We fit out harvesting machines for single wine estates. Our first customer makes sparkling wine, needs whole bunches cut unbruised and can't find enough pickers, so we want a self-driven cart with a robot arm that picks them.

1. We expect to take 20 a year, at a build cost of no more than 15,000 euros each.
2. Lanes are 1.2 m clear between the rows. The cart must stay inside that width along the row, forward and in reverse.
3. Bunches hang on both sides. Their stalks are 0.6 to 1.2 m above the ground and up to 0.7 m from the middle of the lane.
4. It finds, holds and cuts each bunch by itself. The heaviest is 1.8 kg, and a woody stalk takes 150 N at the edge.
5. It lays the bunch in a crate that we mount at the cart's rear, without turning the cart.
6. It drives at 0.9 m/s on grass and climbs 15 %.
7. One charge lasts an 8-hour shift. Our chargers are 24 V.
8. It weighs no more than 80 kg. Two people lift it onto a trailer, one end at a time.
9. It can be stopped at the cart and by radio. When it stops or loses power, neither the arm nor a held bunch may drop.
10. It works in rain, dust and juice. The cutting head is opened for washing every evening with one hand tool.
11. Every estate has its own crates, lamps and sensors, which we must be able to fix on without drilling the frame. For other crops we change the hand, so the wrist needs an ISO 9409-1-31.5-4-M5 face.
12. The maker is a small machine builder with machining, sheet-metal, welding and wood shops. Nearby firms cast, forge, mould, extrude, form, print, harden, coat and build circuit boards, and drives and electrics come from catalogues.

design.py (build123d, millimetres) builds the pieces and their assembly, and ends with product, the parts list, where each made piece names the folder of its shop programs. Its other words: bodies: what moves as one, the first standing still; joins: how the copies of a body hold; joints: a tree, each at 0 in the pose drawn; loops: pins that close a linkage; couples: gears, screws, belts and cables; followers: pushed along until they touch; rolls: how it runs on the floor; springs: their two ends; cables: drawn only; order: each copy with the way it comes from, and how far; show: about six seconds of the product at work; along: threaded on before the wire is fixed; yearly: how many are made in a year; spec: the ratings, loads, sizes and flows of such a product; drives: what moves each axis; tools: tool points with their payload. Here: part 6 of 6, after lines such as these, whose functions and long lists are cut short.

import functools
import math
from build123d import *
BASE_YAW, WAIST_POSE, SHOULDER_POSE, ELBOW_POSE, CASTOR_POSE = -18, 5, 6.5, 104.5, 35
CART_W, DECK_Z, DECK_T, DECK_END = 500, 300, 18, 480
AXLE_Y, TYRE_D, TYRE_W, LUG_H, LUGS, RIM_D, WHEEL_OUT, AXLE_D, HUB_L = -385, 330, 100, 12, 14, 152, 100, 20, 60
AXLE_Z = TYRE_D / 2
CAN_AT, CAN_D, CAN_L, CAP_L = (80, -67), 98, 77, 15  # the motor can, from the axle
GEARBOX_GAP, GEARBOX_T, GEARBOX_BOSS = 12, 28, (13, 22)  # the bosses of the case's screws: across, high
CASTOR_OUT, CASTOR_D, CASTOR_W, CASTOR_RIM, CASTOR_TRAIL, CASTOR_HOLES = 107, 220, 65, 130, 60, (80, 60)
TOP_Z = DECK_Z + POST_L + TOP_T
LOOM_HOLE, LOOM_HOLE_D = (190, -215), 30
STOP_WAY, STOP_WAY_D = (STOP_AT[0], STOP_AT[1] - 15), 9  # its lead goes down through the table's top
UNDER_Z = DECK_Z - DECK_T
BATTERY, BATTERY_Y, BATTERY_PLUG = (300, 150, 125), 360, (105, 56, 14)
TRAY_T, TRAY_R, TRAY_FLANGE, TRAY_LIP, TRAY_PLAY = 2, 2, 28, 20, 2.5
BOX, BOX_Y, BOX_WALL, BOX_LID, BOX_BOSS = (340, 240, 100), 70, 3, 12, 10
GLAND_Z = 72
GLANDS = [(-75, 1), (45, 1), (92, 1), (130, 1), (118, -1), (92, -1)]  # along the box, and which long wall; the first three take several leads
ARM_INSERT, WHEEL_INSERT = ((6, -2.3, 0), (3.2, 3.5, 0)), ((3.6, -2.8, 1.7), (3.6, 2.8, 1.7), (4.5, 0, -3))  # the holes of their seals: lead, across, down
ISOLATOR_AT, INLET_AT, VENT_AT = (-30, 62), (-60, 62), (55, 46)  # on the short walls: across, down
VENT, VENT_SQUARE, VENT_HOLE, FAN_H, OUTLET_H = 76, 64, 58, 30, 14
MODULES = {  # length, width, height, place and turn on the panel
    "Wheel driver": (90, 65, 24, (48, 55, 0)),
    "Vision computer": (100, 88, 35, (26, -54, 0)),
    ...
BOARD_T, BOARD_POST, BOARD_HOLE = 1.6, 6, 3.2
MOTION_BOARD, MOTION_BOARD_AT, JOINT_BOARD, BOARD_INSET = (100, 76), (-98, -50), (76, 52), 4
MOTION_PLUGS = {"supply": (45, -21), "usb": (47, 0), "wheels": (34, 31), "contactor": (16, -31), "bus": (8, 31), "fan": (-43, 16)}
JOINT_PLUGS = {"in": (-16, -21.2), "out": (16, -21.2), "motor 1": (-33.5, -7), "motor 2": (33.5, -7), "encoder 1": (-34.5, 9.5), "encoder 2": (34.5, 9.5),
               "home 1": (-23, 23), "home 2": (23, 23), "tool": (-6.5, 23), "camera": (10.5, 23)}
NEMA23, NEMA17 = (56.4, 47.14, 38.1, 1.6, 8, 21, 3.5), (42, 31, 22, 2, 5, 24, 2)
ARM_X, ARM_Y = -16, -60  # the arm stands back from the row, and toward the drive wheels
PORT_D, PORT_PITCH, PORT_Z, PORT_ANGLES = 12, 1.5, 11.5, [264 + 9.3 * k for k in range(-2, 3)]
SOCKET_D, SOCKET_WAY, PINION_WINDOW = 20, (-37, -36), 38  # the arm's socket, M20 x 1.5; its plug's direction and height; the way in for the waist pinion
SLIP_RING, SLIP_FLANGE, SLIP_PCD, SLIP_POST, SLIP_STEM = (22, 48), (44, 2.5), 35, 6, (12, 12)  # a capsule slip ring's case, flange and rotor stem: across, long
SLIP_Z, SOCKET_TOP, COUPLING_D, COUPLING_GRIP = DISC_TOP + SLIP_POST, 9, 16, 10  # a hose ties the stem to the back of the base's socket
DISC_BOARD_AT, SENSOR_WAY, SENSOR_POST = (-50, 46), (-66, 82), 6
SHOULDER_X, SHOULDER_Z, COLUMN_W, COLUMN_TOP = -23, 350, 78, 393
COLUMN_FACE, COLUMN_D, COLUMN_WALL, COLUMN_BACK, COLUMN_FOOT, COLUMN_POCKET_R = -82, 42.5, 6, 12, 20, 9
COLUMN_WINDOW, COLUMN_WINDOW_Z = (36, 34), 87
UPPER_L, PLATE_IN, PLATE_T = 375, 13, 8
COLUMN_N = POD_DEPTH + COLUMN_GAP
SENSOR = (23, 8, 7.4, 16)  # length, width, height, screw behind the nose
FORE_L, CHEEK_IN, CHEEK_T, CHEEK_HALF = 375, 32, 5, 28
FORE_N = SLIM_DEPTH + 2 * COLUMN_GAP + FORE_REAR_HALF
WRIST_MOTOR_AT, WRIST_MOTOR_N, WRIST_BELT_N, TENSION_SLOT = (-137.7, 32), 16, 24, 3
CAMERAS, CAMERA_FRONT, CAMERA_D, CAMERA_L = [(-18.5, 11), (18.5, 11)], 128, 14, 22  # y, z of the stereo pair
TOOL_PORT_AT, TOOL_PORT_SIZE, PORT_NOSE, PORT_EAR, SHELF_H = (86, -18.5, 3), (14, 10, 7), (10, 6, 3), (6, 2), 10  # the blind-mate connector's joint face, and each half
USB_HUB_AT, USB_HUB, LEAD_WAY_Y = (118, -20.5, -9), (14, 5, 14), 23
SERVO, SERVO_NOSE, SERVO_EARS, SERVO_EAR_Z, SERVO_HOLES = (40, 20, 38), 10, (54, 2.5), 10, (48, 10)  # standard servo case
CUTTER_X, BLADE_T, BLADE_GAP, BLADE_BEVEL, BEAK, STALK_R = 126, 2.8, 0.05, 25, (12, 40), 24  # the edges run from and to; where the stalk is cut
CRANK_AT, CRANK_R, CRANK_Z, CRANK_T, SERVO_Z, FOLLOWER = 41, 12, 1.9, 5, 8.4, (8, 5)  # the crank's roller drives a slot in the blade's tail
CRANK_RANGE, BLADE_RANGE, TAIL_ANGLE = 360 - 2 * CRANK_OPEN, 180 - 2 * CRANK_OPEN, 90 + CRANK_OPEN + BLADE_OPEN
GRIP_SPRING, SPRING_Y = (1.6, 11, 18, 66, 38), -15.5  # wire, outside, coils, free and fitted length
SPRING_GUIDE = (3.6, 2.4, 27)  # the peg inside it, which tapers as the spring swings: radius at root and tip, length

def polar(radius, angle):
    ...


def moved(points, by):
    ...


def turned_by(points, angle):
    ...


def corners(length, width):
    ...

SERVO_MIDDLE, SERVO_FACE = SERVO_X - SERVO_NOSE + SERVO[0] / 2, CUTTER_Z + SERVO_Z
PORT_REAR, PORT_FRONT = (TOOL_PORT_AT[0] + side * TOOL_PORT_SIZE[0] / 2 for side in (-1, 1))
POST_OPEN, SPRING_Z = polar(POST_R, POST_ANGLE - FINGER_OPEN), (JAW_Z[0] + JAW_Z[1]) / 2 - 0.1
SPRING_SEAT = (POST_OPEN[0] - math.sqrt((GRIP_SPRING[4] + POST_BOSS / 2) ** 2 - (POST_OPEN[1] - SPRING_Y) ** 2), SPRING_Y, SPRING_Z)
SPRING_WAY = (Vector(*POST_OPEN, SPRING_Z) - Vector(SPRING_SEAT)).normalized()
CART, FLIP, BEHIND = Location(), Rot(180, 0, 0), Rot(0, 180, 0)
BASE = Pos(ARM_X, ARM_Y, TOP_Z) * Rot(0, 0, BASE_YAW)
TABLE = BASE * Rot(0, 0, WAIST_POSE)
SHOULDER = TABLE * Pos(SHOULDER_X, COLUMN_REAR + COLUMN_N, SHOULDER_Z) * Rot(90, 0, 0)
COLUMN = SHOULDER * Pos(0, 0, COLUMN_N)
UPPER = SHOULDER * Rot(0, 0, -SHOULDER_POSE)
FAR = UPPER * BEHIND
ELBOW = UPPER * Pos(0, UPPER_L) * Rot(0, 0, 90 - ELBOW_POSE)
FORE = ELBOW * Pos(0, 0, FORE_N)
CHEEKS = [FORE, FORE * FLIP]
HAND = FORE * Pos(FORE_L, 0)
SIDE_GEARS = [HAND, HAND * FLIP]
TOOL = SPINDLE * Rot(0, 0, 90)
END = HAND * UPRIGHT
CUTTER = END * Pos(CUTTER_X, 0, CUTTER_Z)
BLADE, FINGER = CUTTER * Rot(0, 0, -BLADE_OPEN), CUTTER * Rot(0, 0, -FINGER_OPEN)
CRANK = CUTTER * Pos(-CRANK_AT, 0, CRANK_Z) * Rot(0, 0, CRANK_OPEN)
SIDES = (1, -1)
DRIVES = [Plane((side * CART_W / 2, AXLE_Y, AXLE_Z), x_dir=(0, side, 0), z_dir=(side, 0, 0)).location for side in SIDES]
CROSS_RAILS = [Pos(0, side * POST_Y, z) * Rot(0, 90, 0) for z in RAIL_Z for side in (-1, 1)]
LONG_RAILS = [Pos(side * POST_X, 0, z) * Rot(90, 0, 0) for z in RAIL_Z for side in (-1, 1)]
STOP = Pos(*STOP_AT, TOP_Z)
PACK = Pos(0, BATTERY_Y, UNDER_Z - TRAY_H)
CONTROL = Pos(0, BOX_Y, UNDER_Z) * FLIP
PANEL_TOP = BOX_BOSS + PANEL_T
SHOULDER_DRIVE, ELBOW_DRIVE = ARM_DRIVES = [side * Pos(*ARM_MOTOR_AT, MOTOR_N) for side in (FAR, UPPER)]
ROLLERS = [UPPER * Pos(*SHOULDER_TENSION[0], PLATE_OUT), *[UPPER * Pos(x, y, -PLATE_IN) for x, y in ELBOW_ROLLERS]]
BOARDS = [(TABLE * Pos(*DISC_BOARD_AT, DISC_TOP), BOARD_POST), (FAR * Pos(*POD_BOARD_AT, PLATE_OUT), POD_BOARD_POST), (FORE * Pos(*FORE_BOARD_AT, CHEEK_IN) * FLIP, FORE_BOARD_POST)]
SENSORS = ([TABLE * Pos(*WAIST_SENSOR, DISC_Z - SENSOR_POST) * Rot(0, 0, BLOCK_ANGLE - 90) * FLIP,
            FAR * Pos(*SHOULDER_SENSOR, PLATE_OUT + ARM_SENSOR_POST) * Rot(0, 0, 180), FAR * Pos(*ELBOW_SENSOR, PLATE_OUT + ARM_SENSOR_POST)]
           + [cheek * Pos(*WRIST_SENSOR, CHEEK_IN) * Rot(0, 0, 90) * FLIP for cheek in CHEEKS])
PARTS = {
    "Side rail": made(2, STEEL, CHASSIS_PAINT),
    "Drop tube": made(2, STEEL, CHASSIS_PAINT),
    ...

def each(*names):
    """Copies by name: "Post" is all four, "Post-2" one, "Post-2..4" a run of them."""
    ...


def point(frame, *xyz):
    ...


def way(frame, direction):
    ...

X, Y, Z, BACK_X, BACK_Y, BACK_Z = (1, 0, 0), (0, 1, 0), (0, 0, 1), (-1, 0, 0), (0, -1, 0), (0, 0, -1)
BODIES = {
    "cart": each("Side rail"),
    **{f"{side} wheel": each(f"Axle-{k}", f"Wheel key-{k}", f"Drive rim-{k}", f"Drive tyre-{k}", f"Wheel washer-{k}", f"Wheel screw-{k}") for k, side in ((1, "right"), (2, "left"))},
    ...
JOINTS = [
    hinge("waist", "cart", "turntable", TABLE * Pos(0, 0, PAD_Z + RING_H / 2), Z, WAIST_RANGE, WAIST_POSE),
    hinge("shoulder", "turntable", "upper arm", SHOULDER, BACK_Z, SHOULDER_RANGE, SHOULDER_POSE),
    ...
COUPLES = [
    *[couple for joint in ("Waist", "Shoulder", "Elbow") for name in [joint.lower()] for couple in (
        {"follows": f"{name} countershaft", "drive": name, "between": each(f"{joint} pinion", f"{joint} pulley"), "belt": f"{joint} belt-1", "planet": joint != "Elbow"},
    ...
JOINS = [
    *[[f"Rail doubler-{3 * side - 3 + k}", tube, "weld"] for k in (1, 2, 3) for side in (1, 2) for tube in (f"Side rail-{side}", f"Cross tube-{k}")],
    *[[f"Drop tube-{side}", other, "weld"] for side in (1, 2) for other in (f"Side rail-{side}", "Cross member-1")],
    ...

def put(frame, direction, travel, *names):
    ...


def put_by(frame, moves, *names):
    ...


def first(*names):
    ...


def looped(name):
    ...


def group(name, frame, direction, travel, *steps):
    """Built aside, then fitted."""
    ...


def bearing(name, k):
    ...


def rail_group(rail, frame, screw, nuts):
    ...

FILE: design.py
def arm_drive(k, joint, frame):
    """The bracket's screws are tightened last, with the belt taut."""
    return [put(frame, Z, 30, f"Bracket spacer-{3 * k - 2}..{3 * k}"),
            *group(f"arm motor {k}", frame, Z, 150, first(f"Arm motor-{k}", f"Arm rotor-{k}", f"Arm brake-{k}", f"Arm encoder-{k}"), put(frame, Z, 32, f"{joint} motor pulley"),
                   put(frame, X, 8, f"Motor set screw-{2 * k}"), put(frame, Y, 8, f"Motor set screw-{2 * k + 1}"), put(frame, Z, 35, f"Motor bracket-{k}"),
                   put(frame, BACK_Z, 120, f"Motor screw-{4 * k - 3}..{4 * k}")),
            put(frame, Z, 28, f"{joint} first pulley"), put(UPPER, X, 100, f"Pulley set screw-{k + 1}"), looped(f"{joint} first belt"),
            *group(f"yoke {k}", frame, Z, 30, first(f"Motor yoke-{k}"), put(frame, BACK_Z, 30, *bearing("Yoke", k))), put(frame, Z, 35, f"Yoke screw-{2 * k - 1}..{2 * k}"),
            put(frame, Z, 25, f"Bracket washer-{3 * k - 2}..{3 * k}"), put(frame, Z, 65, f"Bracket screw-{3 * k - 2}..{3 * k}")]


def roller_steps(k, stud, roller):
    return [put(ROLLERS[k - 1], Z, 10, stud, roller), put(ROLLERS[k - 1], BACK_Z, 5, f"Roller washer-{k}"), put(ROLLERS[k - 1], BACK_Z, 22, f"Roller bolt-{k}")]


def cheek_steps(k, frame):
    return [first(f"Forearm plate-{k}"), put(frame, BACK_Z, 8, *bearing("Wrist", k)), put(frame, BACK_Z, 10, f"Wrist sensor-{k}"), put(frame, BACK_Z, 14, f"Sensor screw-{k}"),
            put(frame, BACK_Z, 20, f"Wrist motor spacer-{4 * k - 3}..{4 * k}"),
            *group(f"wrist motor {k}", frame, BACK_Z, 30, first(f"Wrist motor-{k}", f"Wrist rotor-{k}", f"Wrist brake-{k}", f"Wrist encoder-{k}"), put(frame, Z, 25, f"Wrist pinion-{k}"),
                   put(frame, X, 6, f"Wrist set screw-{k}"), looped(f"Wrist belt-{k}")),
            put(frame, Z, 27, f"Wrist motor screw-{4 * k - 3}..{4 * k}")]


def gear_group(k, frame, wheel, *more):
    return group(f"gear {k}", frame, Z, 45, first(f"Mitre gear-{k}"), put(frame, BACK_Z, 22, f"Gear bush-{k}"), put(frame, Z, 15, wheel), put(frame, X, 25, f"Gear set screw-{k}"), *more)


CHASSIS_STEPS = [
    first("Side rail-1"), put(CART, BACK_X, 10, "Rail doubler-1..3"), put(CART, Z, 50, "Cross tube"),
    *group("left rail", CART, BACK_X, 30, first("Side rail-2"), put(CART, X, 10, "Rail doubler-4..6")), put(CART, BACK_Z, 60, "Drop tube"), put(CART, BACK_Y, 30, "Cross member"), put(CART, Y, 30, "Rear bar"),
    put(CART, X, 30, "Crush sleeve-1..5"), put(CART, BACK_X, 30, "Crush sleeve-6..10"), put(CART, Y, 15, "Tube plug-1..2"), put(CART, BACK_Z, 15, "Tube plug-3..4"),
    *[step for k, side, drive in zip((1, 2), ("Right", "Left"), DRIVES) for step in (
        put(drive, Z, 100, f"{side} gearbox", f"Wheel motor-{k}", f"Wheel brake cap-{k}", f"Axle-{k}"), put(drive, Z, 20, f"Outrigger-{k}"),
        put(drive, BACK_Z, 42, f"Chassis screw-{5 * k - 4}..{5 * k}"), put(drive, X, 10, f"Wheel key-{k}"), put(drive, Z, 90, f"Drive rim-{k}", f"Drive tyre-{k}"),
        put(drive, Z, 20, f"Wheel washer-{k}"), put(drive, Z, 22, f"Wheel screw-{k}"),
        put(drive, Z, 200, f"Castor plate-{k}", f"Castor fork-{k}", f"Castor rim-{k}", f"Castor tyre-{k}"),
        *[put_by(CART, [(0, 0, -25), (0, 5 * y, 0)], f"Castor bolt-{4 * k - 4 + j}") for j, (_, y) in enumerate(corners(*CASTOR_HOLES), 1)])],
]
TABLE_STEPS = [
    put(CART, Z, 30, "Deck"), put(CART, Z, 32, "Tray bolt"),
    *[step for k in (1, 2) for step in rail_group(f"Cross rail-{k}", CROSS_RAILS[k - 1], 2 * k - 1, [(2 * k - 1, BACK_Z), (2 * k, Z)])],
    put(CART, BACK_Z, 56, "Frame screw"),
    *[step for k in (1, 2) for step in rail_group(f"Long rail-{k}", LONG_RAILS[k - 1], 2 * k + 7, [])],
    put(CART, Z, 45, "Post"),
    *[step for k in (3, 4) for step in rail_group(f"Cross rail-{k}", CROSS_RAILS[k - 1], 2 * k - 1, [(2 * k - 1, BACK_Z), (2 * k, Z)])],
    *[step for k in (3, 4) for step in rail_group(f"Long rail-{k}", LONG_RAILS[k - 1], 2 * k + 7, [(2 * k + 3, Z), (2 * k + 4, BACK_Z)])],
    put(CART, Z, 20, "Top plate"), put(CART, Z, 22, "Top screw"), put(STOP, Z, 20, "Stop station", "Stop button"), put(STOP, Z, 14, "Station screw"),
]
SUPPLY_STEPS = [
    put(CART, BACK_Z, 10, "Battery pad"), *group("battery", CART, BACK_Z, 140, first("Battery tray"), put(CART, Z, 130, "Battery")), put(CART, BACK_Z, 12, "Tray nut"),
    *group("control box", CONTROL, Z, 110, first("Control box"), put(CONTROL, BACK_X, 10, "Filter fan"), put(CONTROL, X, 10, "Outlet filter"),
           put(CONTROL, X, 12, "Vent screw-1..4"), put(CONTROL, BACK_X, 12, "Vent screw-5..8"),
           *group("panel", CONTROL, Z, 90, first("Control panel"), put(CONTROL, Z, 20, *MODULES), put(CONTROL, Z, 8, "Module screw"), put(CONTROL, Z, 10, "Board spacer-1..4"),
                  put(CONTROL, Z, 10, "Motion board"), put(CONTROL, Z, 14, "Board screw-1..4")),
           put(CONTROL, Z, 12, "Panel screw"), put(CONTROL, Y, 10, "Arm gland", "Wheel gland", "Cable gland-1"), put(CONTROL, BACK_Y, 10, "Entry nut-1..3", "Gland nut-1"),
           put(CONTROL, BACK_Y, 10, "Cable gland-2..3"), put(CONTROL, Y, 10, "Gland nut-2..3"), put(CONTROL, X, 30, "Isolator"), put(CONTROL, BACK_X, 28, "Isolator nut"),
           put(CONTROL, BACK_X, 18, "Charge inlet"), put(CONTROL, X, 16, "Entry nut-4"), put(CONTROL, Z, 15, "Box lid"), put(CONTROL, Z, 22, "Lid screw")),
    put(CONTROL, Z, 130, "Deck screw"),
]
# The waist is built on the bench. Its belt is laid slack round the fixed pulley; when the turntable is on, the pinion goes up into it through the base's window
WAIST_STEPS = [
    *group("waist", BASE, Z, 30, first("Base"), *[put(BASE, (*polar(1, angle), 0), 12, f"Port plug-{k}") for k, angle in enumerate(PORT_ANGLES, 1)],
           put(BASE, Z, 20, "Waist pulley"), put(BASE, Z, 20, *bearing("Waist", 1)), put(BASE, Z, 18, "Ring screw"), put(BASE, Z, 10, "Stop block"), put(BASE, Z, 32, "Stop block screw"),
           put(BASE, Z, 10, "Base flange"), put(BASE, Z, 14, "Flange screw"), put(BASE, Z, 10, "Waist hub"), looped("Waist belt"),
           *group("turntable", TABLE, Z, 45, first("Turntable"), put(TABLE, Z, 12, "Stop bush"), put(TABLE, Z, 46, "Stop pin"),
                  # A tube up the cartridge's bore backs the upper inner ring while the shaft is pressed in; the lower bearing follows by both rings, with the shaft's head on the anvil
                  *group("cartridge", TABLE, Z, 50, first("Waist cartridge"), put(TABLE, Z, 10, *bearing("Countershaft", 1)), put(TABLE, Z, 72, "Waist countershaft"),
                         put(TABLE, BACK_Z, 40, *bearing("Countershaft", 2))),
                  put(TABLE, Z, 30, "Cartridge washer"), put(TABLE, Z, 40, "Cartridge screw"),
                  *group("waist motor", TABLE, Z, 25, first("Waist motor", "Waist rotor", "Waist brake", "Waist encoder"), put(TABLE, BACK_Z, 22, "Waist motor pulley"), put(TABLE, X, 6, "Motor set screw-1")),
                  put(TABLE, Z, 80, "Turntable screw"), put(TABLE, X, 6, "Pulley key-1"), put(TABLE, BACK_Z, 35, "Waist first pulley"), put(TABLE, X, 28, "Pulley set screw-1"), looped("Waist first belt"),
                  put(TABLE, BACK_Z, 15, "Waist sensor spacer"), put(TABLE, BACK_Z, 15, "Home sensor-1"), put(TABLE, BACK_Z, 22, "Waist sensor screw"),
                  put(TABLE, Z, 10, "Column dowel", "Diamond pin"), put(TABLE, Z, 15, "Column"), put(TABLE, BACK_Z, 22, "Column screw"), put(TABLE, Z, 10, "Board spacer-5..8", "Cover standoff")),
           put(TABLE, Z, 37, "Hub screw"), put(TABLE, BACK_Z, 28, "Waist pinion"), put(TABLE, BACK_Z, 12, "End washer-1"), put(TABLE, BACK_Z, 20, "End screw-1"),
           put(TABLE, Z, 10, "Slip ring spacer"), *group("slip ring", TABLE, Z, 50, first("Slip ring", "Slip ring rotor"), put(TABLE, BACK_Z, 12, "Rotor coupling")),
           put(TABLE, Z, 65, "Slip ring screw"), put(BASE, BACK_Z, 24, "Base socket"), put(TABLE, Z, 10, "Joint board-1"), put(TABLE, Z, 14, "Board screw-5..8"),
           *group("cover", TABLE, Z, 370, first("Turntable cover"), put(TABLE, Z, 6, "Column seal")), put(TABLE, Z, 10, "Shell screw-1..3")),
    *[put_by(CART, [(0, 0, -90), (0, -500, 0)], name) for name in ("Base washer", "Base screw", "Base plug")],
]
UPPER_ARM_STEPS = [
    *group("upper arm", UPPER, BACK_Z, 15, first("Near arm plate"), put(UPPER, Z, 15, *bearing("Shoulder", 1)), put(UPPER, Z, 15, *bearing("Elbow", 1)),
           put(UPPER, Z, 10, *bearing("Countershaft", 3)), put(UPPER, Z, 10, *bearing("Countershaft", 5)), *roller_steps(1, "Shoulder roller stud", "Shoulder roller"),
           put(FAR, Z, 10, "Plate spacer"), put(UPPER, Z, 5, "Plate washer-1..5"), put(UPPER, Z, 18, "Plate screw-1..5"),
           *group("shoulder shaft", UPPER, Z, 70, first("Shoulder shaft"), put(SHOULDER, X, 8, "Shoulder key"), put(FAR, Z, 98, "Shoulder pulley"), put(UPPER, Z, 25, "Shoulder seal"),
                  put(FAR, Z, 140, "Shoulder liner")),
           *group("elbow shaft", UPPER, Z, 65, first("Elbow shaft"), put(UPPER, Z, 35, "Elbow seal"), put(FAR, Z, 105, "Elbow liner")),
           put(ELBOW, X, 6, "Elbow key"), put(FAR, Z, 58, "Elbow pulley", "Shoulder sleeve"), put(FAR, Z, 30, "Elbow shim pack"),
           *group("elbow countershaft", FAR, Z, 60, first("Elbow countershaft"), put(UPPER, X, 6, "Pulley key-4"), put(FAR, Z, 40, "Elbow pinion"), put(UPPER, X, 10, "Pulley set screw-5"),
                  put(FAR, Z, 12, "Pinion shim pack")),
           looped("Elbow belt"),
           *group("far plate", FAR, Z, 45, first("Far arm plate"), put(FAR, Z, 15, *bearing("Shoulder", 2)), put(FAR, Z, 15, *bearing("Elbow", 2)),
                  put(FAR, Z, 10, *bearing("Countershaft", 4)), put(FAR, Z, 10, *bearing("Countershaft", 6)),
                  *[step for k in (1, 2) for step in roller_steps(k + 1, f"Elbow roller stud-{k}", f"Elbow roller-{k}")]),
           put(FAR, Z, 5, "Plate washer-6..10"), put(FAR, Z, 18, "Plate screw-6..10"), put(FAR, Z, 20, "Shoulder shim", "Elbow shim"), put(FAR, Z, 20, "Shoulder stop arm", "Elbow stop arm"),
           put(FAR, Z, 12, "Shoulder nut", "Elbow nut"), put(FAR, Z, 95, "Shoulder countershaft"), put(UPPER, X, 6, "Pulley key-2..3", "Pulley key-5"),
           put(UPPER, Z, 32, "Shoulder pinion"), put(UPPER, X, 10, "Pulley set screw-4"), looped("Shoulder belt"), *arm_drive(2, "Elbow", ELBOW_DRIVE), *arm_drive(1, "Shoulder", SHOULDER_DRIVE),
           put(FAR, Z, 10, "Shoulder buffer", "Elbow buffer", "Arm sensor spacer", "Pod board spacer", "Pod standoff", "Link standoff"),
           put(FAR, Z, 10, "Home sensor-2..3"), put(FAR, Z, 18, "Arm sensor screw"), put(FAR, Z, 10, "Joint board-2"), put(FAR, Z, 32, "Pod board screw")),
    put(COLUMN, Z, 50, "Shoulder screw"), put(TABLE, Z, 250, "Column cover"), put(COLUMN, Z, 10, "Column cover screw"),
]
SHELL_STEPS = [
    *group("left shell", UPPER, BACK_X, 115, first("Left arm shell"), put(FAR, Z, 85, "Pod post-2", "Link post-3..4"), put(UPPER, X, 6, "Pod seal", "Link seal", "Head seal")),
    *group("right shell", UPPER, X, 115, first("Right arm shell"), put(FAR, Z, 85, "Pod post-1", "Link post-1..2")), put(FAR, Z, 100, "Post screw"),
    *group("far shell", FAR, Z, 85, first("Far arm shell"), put(UPPER, Z, 6, "Rim seal")), put(FAR, Z, 10, "Shell screw-4..7"),
]
FOREARM_STEPS = [
    *group("inner cheek", FORE, Z, 10, *cheek_steps(2, CHEEKS[1]), put(FORE, Z, 20, "Bulkhead"), put(FORE, BACK_Z, 14, "Bulkhead screw-7..12"),
           put_by(FORE, [(-12, 0, 0), (0, 0, 60)], "Bulkhead liner"), put(FORE, Z, 20, "Forearm tie"), put(FORE, BACK_Z, 18, "Tie screw-5..8"),
           put(FORE, BACK_Y, 10, "Tie standoff-1", "Tie standoff-3"), put(FORE, Y, 10, "Tie standoff-2", "Tie standoff-4")),
    put(FORE, Z, 18, "Elbow screw"),
    *group("wrist", FORE, Z, 20, first("Roll spindle"), put(HAND, Z, 50, "Cross shaft"), put(HAND, BACK_X, 67, "Spindle liner"),
           *gear_group(3, TOOL, "Tool flange-1", put(TOOL, Z, 20, *bearing("Roll", 1))),
           put(TOOL, Z, 15, "Spindle nut"), put(HAND, BACK_X, 100, "Gear guard"), put(HAND, BACK_X, 40, "Guard screw"),
           *[step for k, gear in enumerate(SIDE_GEARS, 1) for step in gear_group(k, gear, f"Wrist pulley-{k}", put(gear, Z, 5, f"Home magnet-{k}"))]),
    *group("outer cheek", FORE, Z, 90, *cheek_steps(1, CHEEKS[0]), put(FORE, BACK_Z, 20, "Forearm board spacer"), put(FORE, BACK_Z, 10, "Joint board-3"),
           put(FORE, BACK_Z, 27, "Forearm board screw")),
    put(FORE, Z, 18, "Bulkhead screw-1..6", "Tie screw-1..4"),
    put(FORE, Z, 10, "Pitch buffer", "Pitch stop arm"), put(FORE, Z, 5, "End washer-2"), put(FORE, Z, 10, "End screw-2"),
    put(FORE, BACK_Y, 70, "Lower forearm shell"), put_by(FORE, [(0, -10, 0), (0, 0, 150)], "Shell screw-13..17"),
    put(FORE, Y, 70, "Upper forearm shell"), put(FORE, Y, 10, "Shell screw-8..12"),
]
TOOL_STEPS = [
    put(END, X, 8, "Flange dowel"),
    *group("chin", END, X, 10, first("End chin"), put(END, Z, 6, "Insert-1..2"), put_by(END, [(SPRING_GUIDE[2] + 1) * SPRING_WAY, (0, 0, 20)], "Grip spring"), put(END, X, 40, "Finger"),
           *group("shears", END, Z, 22, first("Counter blade"), put(END, BACK_Z, 5, "Blade"), put(END, BACK_Z, 10, "Cutter pin"), put(END, Z, 5, "Pin washer"), put(END, Z, 10, "Pin screw"),
                  *group("jaw", END, BACK_Z, 20, first("Fixed jaw"), put(END, Z, 6, "Insert-3..4")), put(END, Z, 10, "Cutter screw-3..4")),
           put(END, Z, 10, "Cutter screw-1..2")),
    put_by(END, [(18, 0, 0), (0, 4, 0), (0, 0, 60)], "Chin screw"), put(END, Z, 10, "Tool plug"), put(END, Z, 12, "Plug screw"),
    *group("hood", END, Z, 60, first("End hood"), put(END, BACK_Z, 6, "Insert-5..6"), put(END, X, 28, "Camera"), put(END, BACK_Z, 36, "Tool socket"),
           put_by(END, [(0, 3, 0), (0, 0, -25)], "Camera hub"),
           *group("servo", END, BACK_Z, 50, first("Blade servo", "Servo crank"), put(END, BACK_Z, 7, "Crank stud", "Crank roller")), put(END, BACK_Z, 28, "Servo screw")),
    put(END, BACK_Z, 40, "Hood screw"),
]


# ======== Cables

def cable(d, *legs, finish="black rubber"):
    """legs: a body, a frame, and corners in that frame. Each corner is rounded to 3.4 diameters."""
    bends = [(body, (frame * Pos(corner)).position) for body, frame, *run in legs for corner in run]
    ways = [(b - a).normalized() for (_, a), (_, b) in zip(bends, bends[1:])]
    through = [(*bends[0], ways[0])]
    for (body, corner), before, after in zip(bends[1:], ways, ways[1:]):
        reach = 3.4 * d * math.tan(math.radians(before.get_angle(after)) / 2)
        through += [(body, corner - reach * before, before), (body, corner + reach * after, after)] if reach > 0.5 else [(body, corner, after)]
    through.append((*bends[-1], ways[-1]))
    return {"d": d, "finish": finish, "through": [[body, [round(v, 1) for v in at], [round(v, 3) for v in heading]] for body, at, heading in through]}


def terminal(name, along, across=0):
    """On top of a module, so far along and across it from its middle."""
    _, _, high, (x, y, turn) = MODULES[name]
    return (*moved(turned_by([(along, across)], turn), (x, y))[0], PANEL_TOP + high)


def socket(name):
    return (*moved([MOTION_PLUGS[name]], MOTION_BOARD_AT)[0], PANEL_TOP + BOARD_POST + BOARD_T + 2)


def plug(k, name, above=0):
    """A plug of a joint board, in the frame of the link that carries it."""
    (board, post), link = BOARDS[k], (TABLE, FAR, FORE)[k]
    return tuple((link.inverse() * board * Pos(*JOINT_PLUGS[name], post + BOARD_T + 3 + above)).position)


def jumper(d, a, b, high, finish="black rubber"):
    return cable(d, ("cart", CONTROL, a, (*a[:2], high), (*b[:2], high), b), finish=finish)


def entry(k, inward, across=0, down=0):
    """In a gland, so far inside the box's wall."""
    x, wall = GLANDS[k]
    return x + across, wall * (BOX[1] / 2 - inward), GLAND_Z + down


RED, ISOLATOR_X, GLAND_LEVEL, PLUG_OUT = "red plastic", BOX[0] / 2 - 28, UNDER_Z - GLAND_Z, Pos(ARM_X, ARM_Y, TOP_Z + SOCKET_WAY[1]) * Rot(0, 0, SOCKET_WAY[0])
BUS_MOUTH = 8  # the bus's headers are the tall ones


def battery_lead(k, name, finish):
    return cable(5.5, ("cart", PACK, (GLANDS[k][0], -BATTERY[1] / 2 - BATTERY_PLUG[2], TRAY_T + BATTERY_PLUG[1])),
                 ("cart", CONTROL, entry(k, 20), (*terminal(name, -12)[:2], GLAND_Z), terminal(name, -12)), finish=finish)


def wheel_leads(side, k, along):
    """Two red motor cores and a black lead for encoder and brake, side by side round the cross member."""
    can = (AXLE_Y + CAN_AT[0], AXLE_Z + CAN_AT[1])
    run = [(GLANDS[k][0], -125, GLAND_LEVEL), (side * 30, -205, 243), (side * 40, -330, 243), (side * 45, -420, 272), (side * 50, -474, 272), (side * 70, -474, 180),
           (side * 110, *can), (side * (CART_W / 2 + GEARBOX_GAP - CAN_L - CAP_L), *can)]
    return [cable(d, ("cart", CONTROL, start, (*start[:2], GLAND_Z + down), *[entry(k, inward, across, down) for inward in (18, -30, -40)]),
                  ("cart", CART, *[(x + 1.5 * across * (j < 7), y + 1.5 * side * across * (j > 5), z) for j, (x, y, z) in enumerate(run)]), finish=finish)
            for (d, across, down), finish in zip(WHEEL_INSERT, (RED, RED, "black rubber")) for start in [terminal("Wheel driver", along + 2 * across)]]


def to_base(k, *inside):
    """From the box, through the deck and under the table's top, to the arm's plug."""
    d, across, _ = ARM_INSERT[k]
    x, y = LOOM_HOLE[0] - 6 + across, LOOM_HOLE[1] + 4 + across
    return cable(d, ("cart", CONTROL, *inside, entry(0, 14, across), entry(0, -30, across)),
                 ("cart", CART, (GLANDS[0][0] + across, y, GLAND_LEVEL), (x, y, GLAND_LEVEL), (x, y, TOP_Z + SOCKET_WAY[1])), ("cart", PLUG_OUT, (80, across, 0), (45, across, 0)))


def slip_outlet(toward, z):
    """Where a lead that makes for a point leaves the slip ring's case."""
    return (*tuple(Vector(toward[:2]).normalized() * SLIP_RING[0] / 2)[:2], z)


def up_the_column(across):
    return ("turntable", TABLE, (SHOULDER_X + across, COLUMN_FACE + 8, COLUMN_WINDOW_Z)), ("turntable", SHOULDER, (across, 0, COLUMN_N + 36), (across, 0, 60))


def through_the_elbow(x, across):
    return ("upper arm", FAR, (x, 130, 25), (x, 285, 25), (6 + across, 335, 55), (across, UPPER_L, 55)), ("forearm", FAR, (across, UPPER_L, CHEEK_IN - FORE_N))


# Supply rails
#   24 V battery, 40 Ah, 6 mm2 leads, 40 A main fuse. Ahead of the isolator: the charging socket, by the 15 A branch fuse
#   24 V logic rail behind the isolator and a 5 A branch fuse, always on:
#     converter 12 V 3 A: vision computer (1.3 A; 5 V and USB by a screened lead of its own through the slip ring to the forearm's board, then by the tool lead to the hub in
#       the hood, which gives each camera a port)
#     motion board, 2 A fuse: its own 5 V, the filter fan, the contactor's start input (output START); it reads the mirror contact (CLOSED) and commands the arm by CAN
#     two stop channels: each runs through one contact of the stop button and one of the radio stop, and holds in both the contactor and the brake relay
#   24 V drive rail behind the contactor, 34 A at the peak:
#     25 A branch fuse, wheel driver, 2 x 12 A: both wheel motors by 2.5 mm2 red cores, their encoders and parking brakes by the black leads. The brake chopper hangs on the
#       driver's own terminals: above 30.5 V it switches in the 2.2 ohm resistor, 420 W, so that what the motors give back has a way with the contactor open or the battery full
#     10 A branch fuse, arm bus (2 x 1 mm2, a 0.5 mm2 brake core and a CAN pair): through the base's socket and the slip ring to the three joint boards in turn. Each board drives
#       its link's steppers (waist 2.8 A; shoulder and elbow 4 A; wrist 2 x 2 A) and reads their encoders and home sensors. The forearm's feeds the cutter's servo through a 2 A fuse
#   24 V brake rail, 3.2 A at the peak, from the drive rail by a 5 A branch fuse and the brake relay's contacts; nothing else feeds a brake's coil:
#     the wheel driver's brake supply input, for both parking brakes (0.6 A each)
#     the arm bus's brake core, and a 2 A fuse on each joint board. A board holds a brake off (0.4 A to lift, a quarter of the power to hold) only while its driver's
#       DIAG0 output reports no fault and the encoder follows; at rest it sets the brake and cuts the motor's current
#   The stop button and the radio stop open contactor and brake relay together: all seven brakes close, whatever the motors feed back and whatever the firmware does; the blade
#   stops, and the finger's spring keeps the bunch. The computer stays on.
# The three joint boards are alike, and the plugs that a link doesn't need stay empty.
# Leads are drawn through the hollow shafts with bare crimped contacts, and their housings are clipped on after. The slip ring takes the waist's turn, and the leads twist freely
# at the other joints; their ties are not drawn
CABLES = [
    battery_lead(4, "Main fuse", RED),
    battery_lead(5, "Return bar", "black rubber"),
    cable(5.5, ("cart", CONTROL, terminal("Main fuse", 13), (118, -37, ISOLATOR_AT[1]), (ISOLATOR_X, -37, ISOLATOR_AT[1])), finish=RED),
    cable(5.5, ("cart", CONTROL, (ISOLATOR_X, -24, ISOLATOR_AT[1]), (121, -24, ISOLATOR_AT[1]), (121, 2, 82), (*terminal("Contactor", -14)[:2], 82), terminal("Contactor", -14)), finish=RED),
    jumper(5.5, terminal("Contactor", -4), terminal("Branch fuses", 16, 3), 90, RED),
    jumper(3.6, terminal("Main fuse", 6), terminal("Branch fuses", 16, -4), 52, RED),
    cable(3, ("cart", CONTROL, (ISOLATOR_X, -30, ISOLATOR_AT[1] + 9), (*terminal("Branch fuses", 8, -4)[:2], ISOLATOR_AT[1] + 9), terminal("Branch fuses", 8, -4)), finish=RED),
    cable(6, ("cart", CONTROL, (16 - BOX[0] / 2, *INLET_AT), (-120, *INLET_AT), (-60, -20, 88), (*terminal("Branch fuses", -2, -4)[:2], 88), terminal("Branch fuses", -2, -4))),
    jumper(4.5, terminal("Branch fuses", 8, 4), terminal("Wheel driver", 14, -10), 62, RED),
    jumper(4.5, terminal("Return bar", 14), terminal("Wheel driver", 24, -10), 80),
    jumper(3, terminal("Branch fuses", -17, 4), terminal("Arm terminals", -12), 56, RED),
    jumper(3, terminal("Return bar", 6), terminal("Arm terminals", -6), 94),
    jumper(3, terminal("Branch fuses", -10, 4), terminal("Converter", -4), 64),
    jumper(3, terminal("Branch fuses", -17, -4), socket("supply"), 60),
    jumper(3, terminal("Converter", -12), terminal("Vision computer", -14, 16), 72),
    jumper(3, terminal("Vision computer", -28), socket("usb"), 66),
    jumper(3, socket("bus"), terminal("Arm terminals", 0), 93),
    jumper(3, socket("wheels"), terminal("Wheel driver", -26, -10), 76),
    jumper(3, socket("contactor"), terminal("Contactor", 4), 90),
    jumper(3, terminal("Radio stop", 14), terminal("Contactor", 11), 86),
    jumper(3.6, terminal("Wheel driver", -10, -10), terminal("Brake chopper", 8, 4), 52, RED),
    jumper(3.6, terminal("Brake chopper", -8, -3), terminal("Braking resistor", -8), 76),
    jumper(3, terminal("Branch fuses", -10, -4), terminal("Brake relay", -14), 62, RED),
    jumper(3, terminal("Contactor", 11, 6), terminal("Brake relay", 0), 74),
    jumper(3, terminal("Brake relay", 14), terminal("Wheel driver", -26, 10), 54, RED),
    jumper(3, terminal("Brake relay", -7), terminal("Arm terminals", 4, 4), 64, RED),
    cable(2.5, ("cart", CONTROL, (-BOX[0] / 2 - FAN_H + 2, VENT_AT[0] - 20, VENT_AT[1]), (-150, VENT_AT[0] - 20, VENT_AT[1]), (*socket("fan")[:2], VENT_AT[1]), socket("fan"))),
    cable(5, ("cart", CART, (*STOP_WAY, TOP_Z), (*STOP_WAY, TOP_Z - 28), *[(LOOM_HOLE[0] + 5, LOOM_HOLE[1] + 5, z) for z in (TOP_Z - 28, 228)], (GLANDS[3][0], -140, GLAND_LEVEL)),
          ("cart", CONTROL, entry(3, -30), entry(3, 56, 0, 1), terminal("Contactor", 19, -5))),
    *wheel_leads(-1, 1, -4),
    *wheel_leads(1, 2, 22),
    to_base(0, terminal("Arm terminals", 10, -ARM_INSERT[0][1]), (*terminal("Arm terminals", 10, -ARM_INSERT[0][1])[:2], GLAND_Z)),
    to_base(1, terminal("Vision computer", -28, 16), (-2, -38, 82), (-56, 20, 82), entry(0, 50, ARM_INSERT[1][1])),

    *[cable(d, ("cart", BASE, (across, 0, SOCKET_TOP + SLIP_STEM[1]), (across, 0, SLIP_Z - SLIP_STEM[1]))) for d, across, _ in ARM_INSERT],
    cable(6, ("turntable", TABLE, slip_outlet(plug(0, "in"), 96), (*plug(0, "in")[:2], 96), plug(0, "in", BUS_MOUTH))),
    cable(6, ("turntable", TABLE, plug(0, "out", BUS_MOUTH), (*plug(0, "out")[:2], COLUMN_WINDOW_Z)), *up_the_column(-2), ("upper arm", FAR, (2, 0, 74.5), (*plug(1, "in")[:2], 74.5), plug(1, "in", BUS_MOUTH))),
    cable(6, ("upper arm", FAR, plug(1, "out", BUS_MOUTH), (*plug(1, "out")[:2], 74.5), (58, 47, 74.5), (58, 47, 25), (13, 75, 25)), *through_the_elbow(13, -2),
          ("forearm", FORE, (2, 0, -15), plug(2, "in", 17), plug(2, "in"))),
    cable(3.2, ("turntable", TABLE, slip_outlet((SHOULDER_X, COLUMN_FACE), COLUMN_WINDOW_Z)), *up_the_column(3.3), ("upper arm", FAR, (-3.3, 0, 56), (66, 24, 56), (66, 56, 25), (20, 80, 25)),
          *through_the_elbow(20, 3.3), ("forearm", FORE, (2, -3, -12), plug(2, "camera", 12), plug(2, "camera"))),
    cable(5, ("turntable", TABLE, (43.2, 5, 88), (26, 2, 88), (14, 38, 88), plug(0, "motor 2", 30), plug(0, "motor 2"))),
    cable(2.5, ("turntable", SENSORS[0], (0, SENSOR[3] - SENSOR[0], 4), (0, SENSOR[3] - SENSOR[0] - 6, 4)), ("turntable", TABLE, (*SENSOR_WAY, 28), (*SENSOR_WAY, 74), (-50, 69, 74), plug(0, "home 2", 16), plug(0, "home 2"))),
    cable(5.5, ("upper arm", FAR, (77, -106.2, 45), (78, 0, 46), (73, 60, 56), (50, 62, 58), plug(1, "motor 2"))),
    cable(5.5, ("upper arm", FAR, (-72, -102.3, 0), (-78, 14, 0), (-70, 56, 50), (-50, 62, 58), plug(1, "motor 1"))),
    cable(2.5, ("upper arm", SENSORS[1], (0, SENSOR[3] - SENSOR[0], 4)), ("upper arm", FAR, (0, 86, 28), (-48, 76, 30), (-48, 76, 58), plug(1, "home 1", 12), plug(1, "home 1"))),
    cable(2.5, ("upper arm", SENSORS[2], (-SENSOR[1] / 2, -2, 4)), ("upper arm", FAR, (-13, 319, 28), (-13, 84, 25), (-4, 78, 35), (47, 80, 35), (47, 80, 58), plug(1, "home 2", 12), plug(1, "home 2"))),
    cable(4.5, ("forearm", FORE, (WRIST_MOTOR_AT[0] + NEMA17[0] / 2, 16, 0), (-100, 16, 0), (-78, 3, 0), (-53, 3, 0), plug(2, "motor 1"))),
    cable(4.5, ("forearm", FORE, (WRIST_MOTOR_AT[0] + NEMA17[0] / 2, -16, 0), (-100, -16, 0), (-78, -2, 0), (-52, -2, -4.8), plug(2, "motor 2", 20), plug(2, "motor 2"))),
    *[cable(2.5, ("forearm", sensor, (SENSOR[1] / 2, -2, 4)),
            ("forearm", FORE, (320, side * 16, side * 28), (130, side * 16, side * 28), (100, side * 9, side * 10), (50, side * 9, -6), (26, side * 9, -6), plug(2, name, 13), plug(2, name)))
      for sensor, side, name in zip(SENSORS[3:], SIDES, ("home 1", "home 2"))],
    # The tool lead's hump gives 40 of slack, and the wrist takes 30 at full pitch
    cable(4.5, ("forearm", FORE, plug(2, "tool"), plug(2, "tool", 22), (60, 0, -12), (130, 0, 0), (311, 0, 0), (311, 35, 0), (342, 35, 0)), ("hand", HAND, (-33, 0, 0), (40, 0, 0)),
          ("tool", END, (59, 0, 0), (69.5, TOOL_PORT_AT[1], 0), (PORT_REAR, TOOL_PORT_AT[1], 0))),
    *[cable(2.2, ("tool", END, *run)) for run in (
        [(PORT_FRONT, -19.5, 6.5), (102, -19.5, 6.5), (102, -19.5, USB_HUB_AT[2]), (USB_HUB_AT[0] - USB_HUB[0] / 2, -19.5, USB_HUB_AT[2])],  # socket to hub
        [(*USB_HUB_AT[:2], USB_HUB_AT[2] + USB_HUB[2] / 2), (*USB_HUB_AT[:2], 4.3)],  # hub to each camera
        [(123.5, USB_HUB_AT[1] + USB_HUB[1] / 2, -10), (123.5, CAMERAS[1][0], -10), (123.5, CAMERAS[1][0], 4)],
        [(PORT_FRONT, -16, 6.5), (102, -16, 6.5), (102, -16, -14), (125, -16, -14), (125, 0, -14), (SERVO_MIDDLE + SERVO[0] / 2, 0, -14)])],  # socket to servo
]

AT_THE_VINE = {"waist": 13, "shoulder": 45, "elbow": -58, "wrist pitch": -8, "wrist roll": 25}
OVER_THE_CRATE = {"waist": 103, "shoulder": 34, "elbow": 10, "wrist pitch": -65, "wrist roll": 0}

product = {
    "name": "Vineyard grape-picking robot",
    "yearly": 20,
    "pieces": {name: entry if "bought" in entry else {"folder": name.lower().replace(" ", "_"), **entry} for name, (_, entry) in PARTS.items()},
    "bodies": BODIES,
    "joins": JOINS,
    "joints": JOINTS,
    "couples": COUPLES,
    "loops": [{"between": ["blade", "crank roller"], "type": "slot", "at": point(CRANK, CRANK_R, 0, -CRANK_Z - BLADE_T / 2), "axis": way(CUTTER, Z), "along": way(BLADE, (*polar(1, TAIL_ANGLE), 0))}],
    "followers": [{"joint": "finger", "between": each("Finger", "Blade"), "toward": 1}],

    "springs": [{"copy": "Grip spring-1", "from": ["tool", point(CUTTER, *SPRING_SEAT)], "to": ["finger", point(CUTTER, *Vector(SPRING_SEAT) + GRIP_SPRING[4] * SPRING_WAY)]}],
    "drives": [
        {"joint": "waist", "by": each("Waist motor", "Waist rotor"), "rated": 13, "peak": 18, "speed": 90, "brake": True},
        {"joint": "shoulder", "by": each("Arm motor-1", "Arm rotor-1"), "rated": 45, "peak": 60, "speed": 60, "brake": True},
        {"joint": "elbow", "by": each("Arm motor-2", "Arm rotor-2"), "rated": 19, "peak": 24, "speed": 90, "brake": True},
        {"joint": "wrist pitch", "by": each("Wrist motor-1", "Wrist rotor-1"), "rated": 4, "peak": 5.8, "speed": 180, "with": "wrist roll", "brake": True},
        {"joint": "wrist roll", "by": each("Wrist motor-2", "Wrist rotor-2"), "rated": 4, "peak": 5.8, "speed": 180, "with": "wrist pitch", "brake": True},
        {"joint": "cutter", "by": each("Blade servo", "Servo crank"), "rated": 1.1, "peak": 3.4, "speed": 400},
        {"joint": "right wheel", "by": each("Right gearbox", "Axle-1"), "rated": 22, "peak": 35, "speed": 360, "brake": True},
        {"joint": "left wheel", "by": each("Left gearbox", "Axle-2"), "rated": 22, "peak": 35, "speed": 360, "brake": True},
    ],
    "tools": [{"on": "Tool flange-1", "at": point(CUTTER, STALK_R, 0, SPRING_Z), "payload_kg": 1.8}],
    "rolls": {"along": [0, -1, 0], "wheels": [["right wheel", "Drive tyre-1"], ["left wheel", "Drive tyre-2"], ["right castor", "Castor tyre-1"], ["left castor", "Castor tyre-2"]]},
    "cables": CABLES,
    "order": CHASSIS_STEPS + TABLE_STEPS + SUPPLY_STEPS + WAIST_STEPS + UPPER_ARM_STEPS + FOREARM_STEPS + SHELL_STEPS + TOOL_STEPS,
    "show": [
        {"move": {"roll": 80, "right swivel": -CASTOR_POSE, "left swivel": -CASTOR_POSE}, "seconds": 0.5},
        {"move": {"roll": 320, "waist": AT_THE_VINE["waist"]}, "seconds": 0.7},
        {"move": AT_THE_VINE, "seconds": 1.2},
        {"move": {**AT_THE_VINE, "cutter": round(CRANK_RANGE)}, "seconds": 0.6},
        {"move": {"shoulder": -12, "elbow": 5, "wrist pitch": -14, "wrist roll": 0}, "seconds": 1.1},
        {"move": {"waist": OVER_THE_CRATE["waist"]}, "seconds": 1.1},
        {"move": OVER_THE_CRATE, "seconds": 0.9},
        {"move": {**OVER_THE_CRATE, "cutter": 0}, "seconds": 0.6},
        {"move": {"waist": 0, "shoulder": 0, "elbow": 0, "wrist pitch": 0}, "seconds": 1.3},
    ],
    "spec": {"grams": 60000, "volts": 24, "run_hours": 8,
             "work": [{"drive": "cutter", "by": "motor", "out": "blade", "travel": 33, "newtons": 150 * STALK_R, "rated": 1100}]},  # 150 N on a woody stalk
}
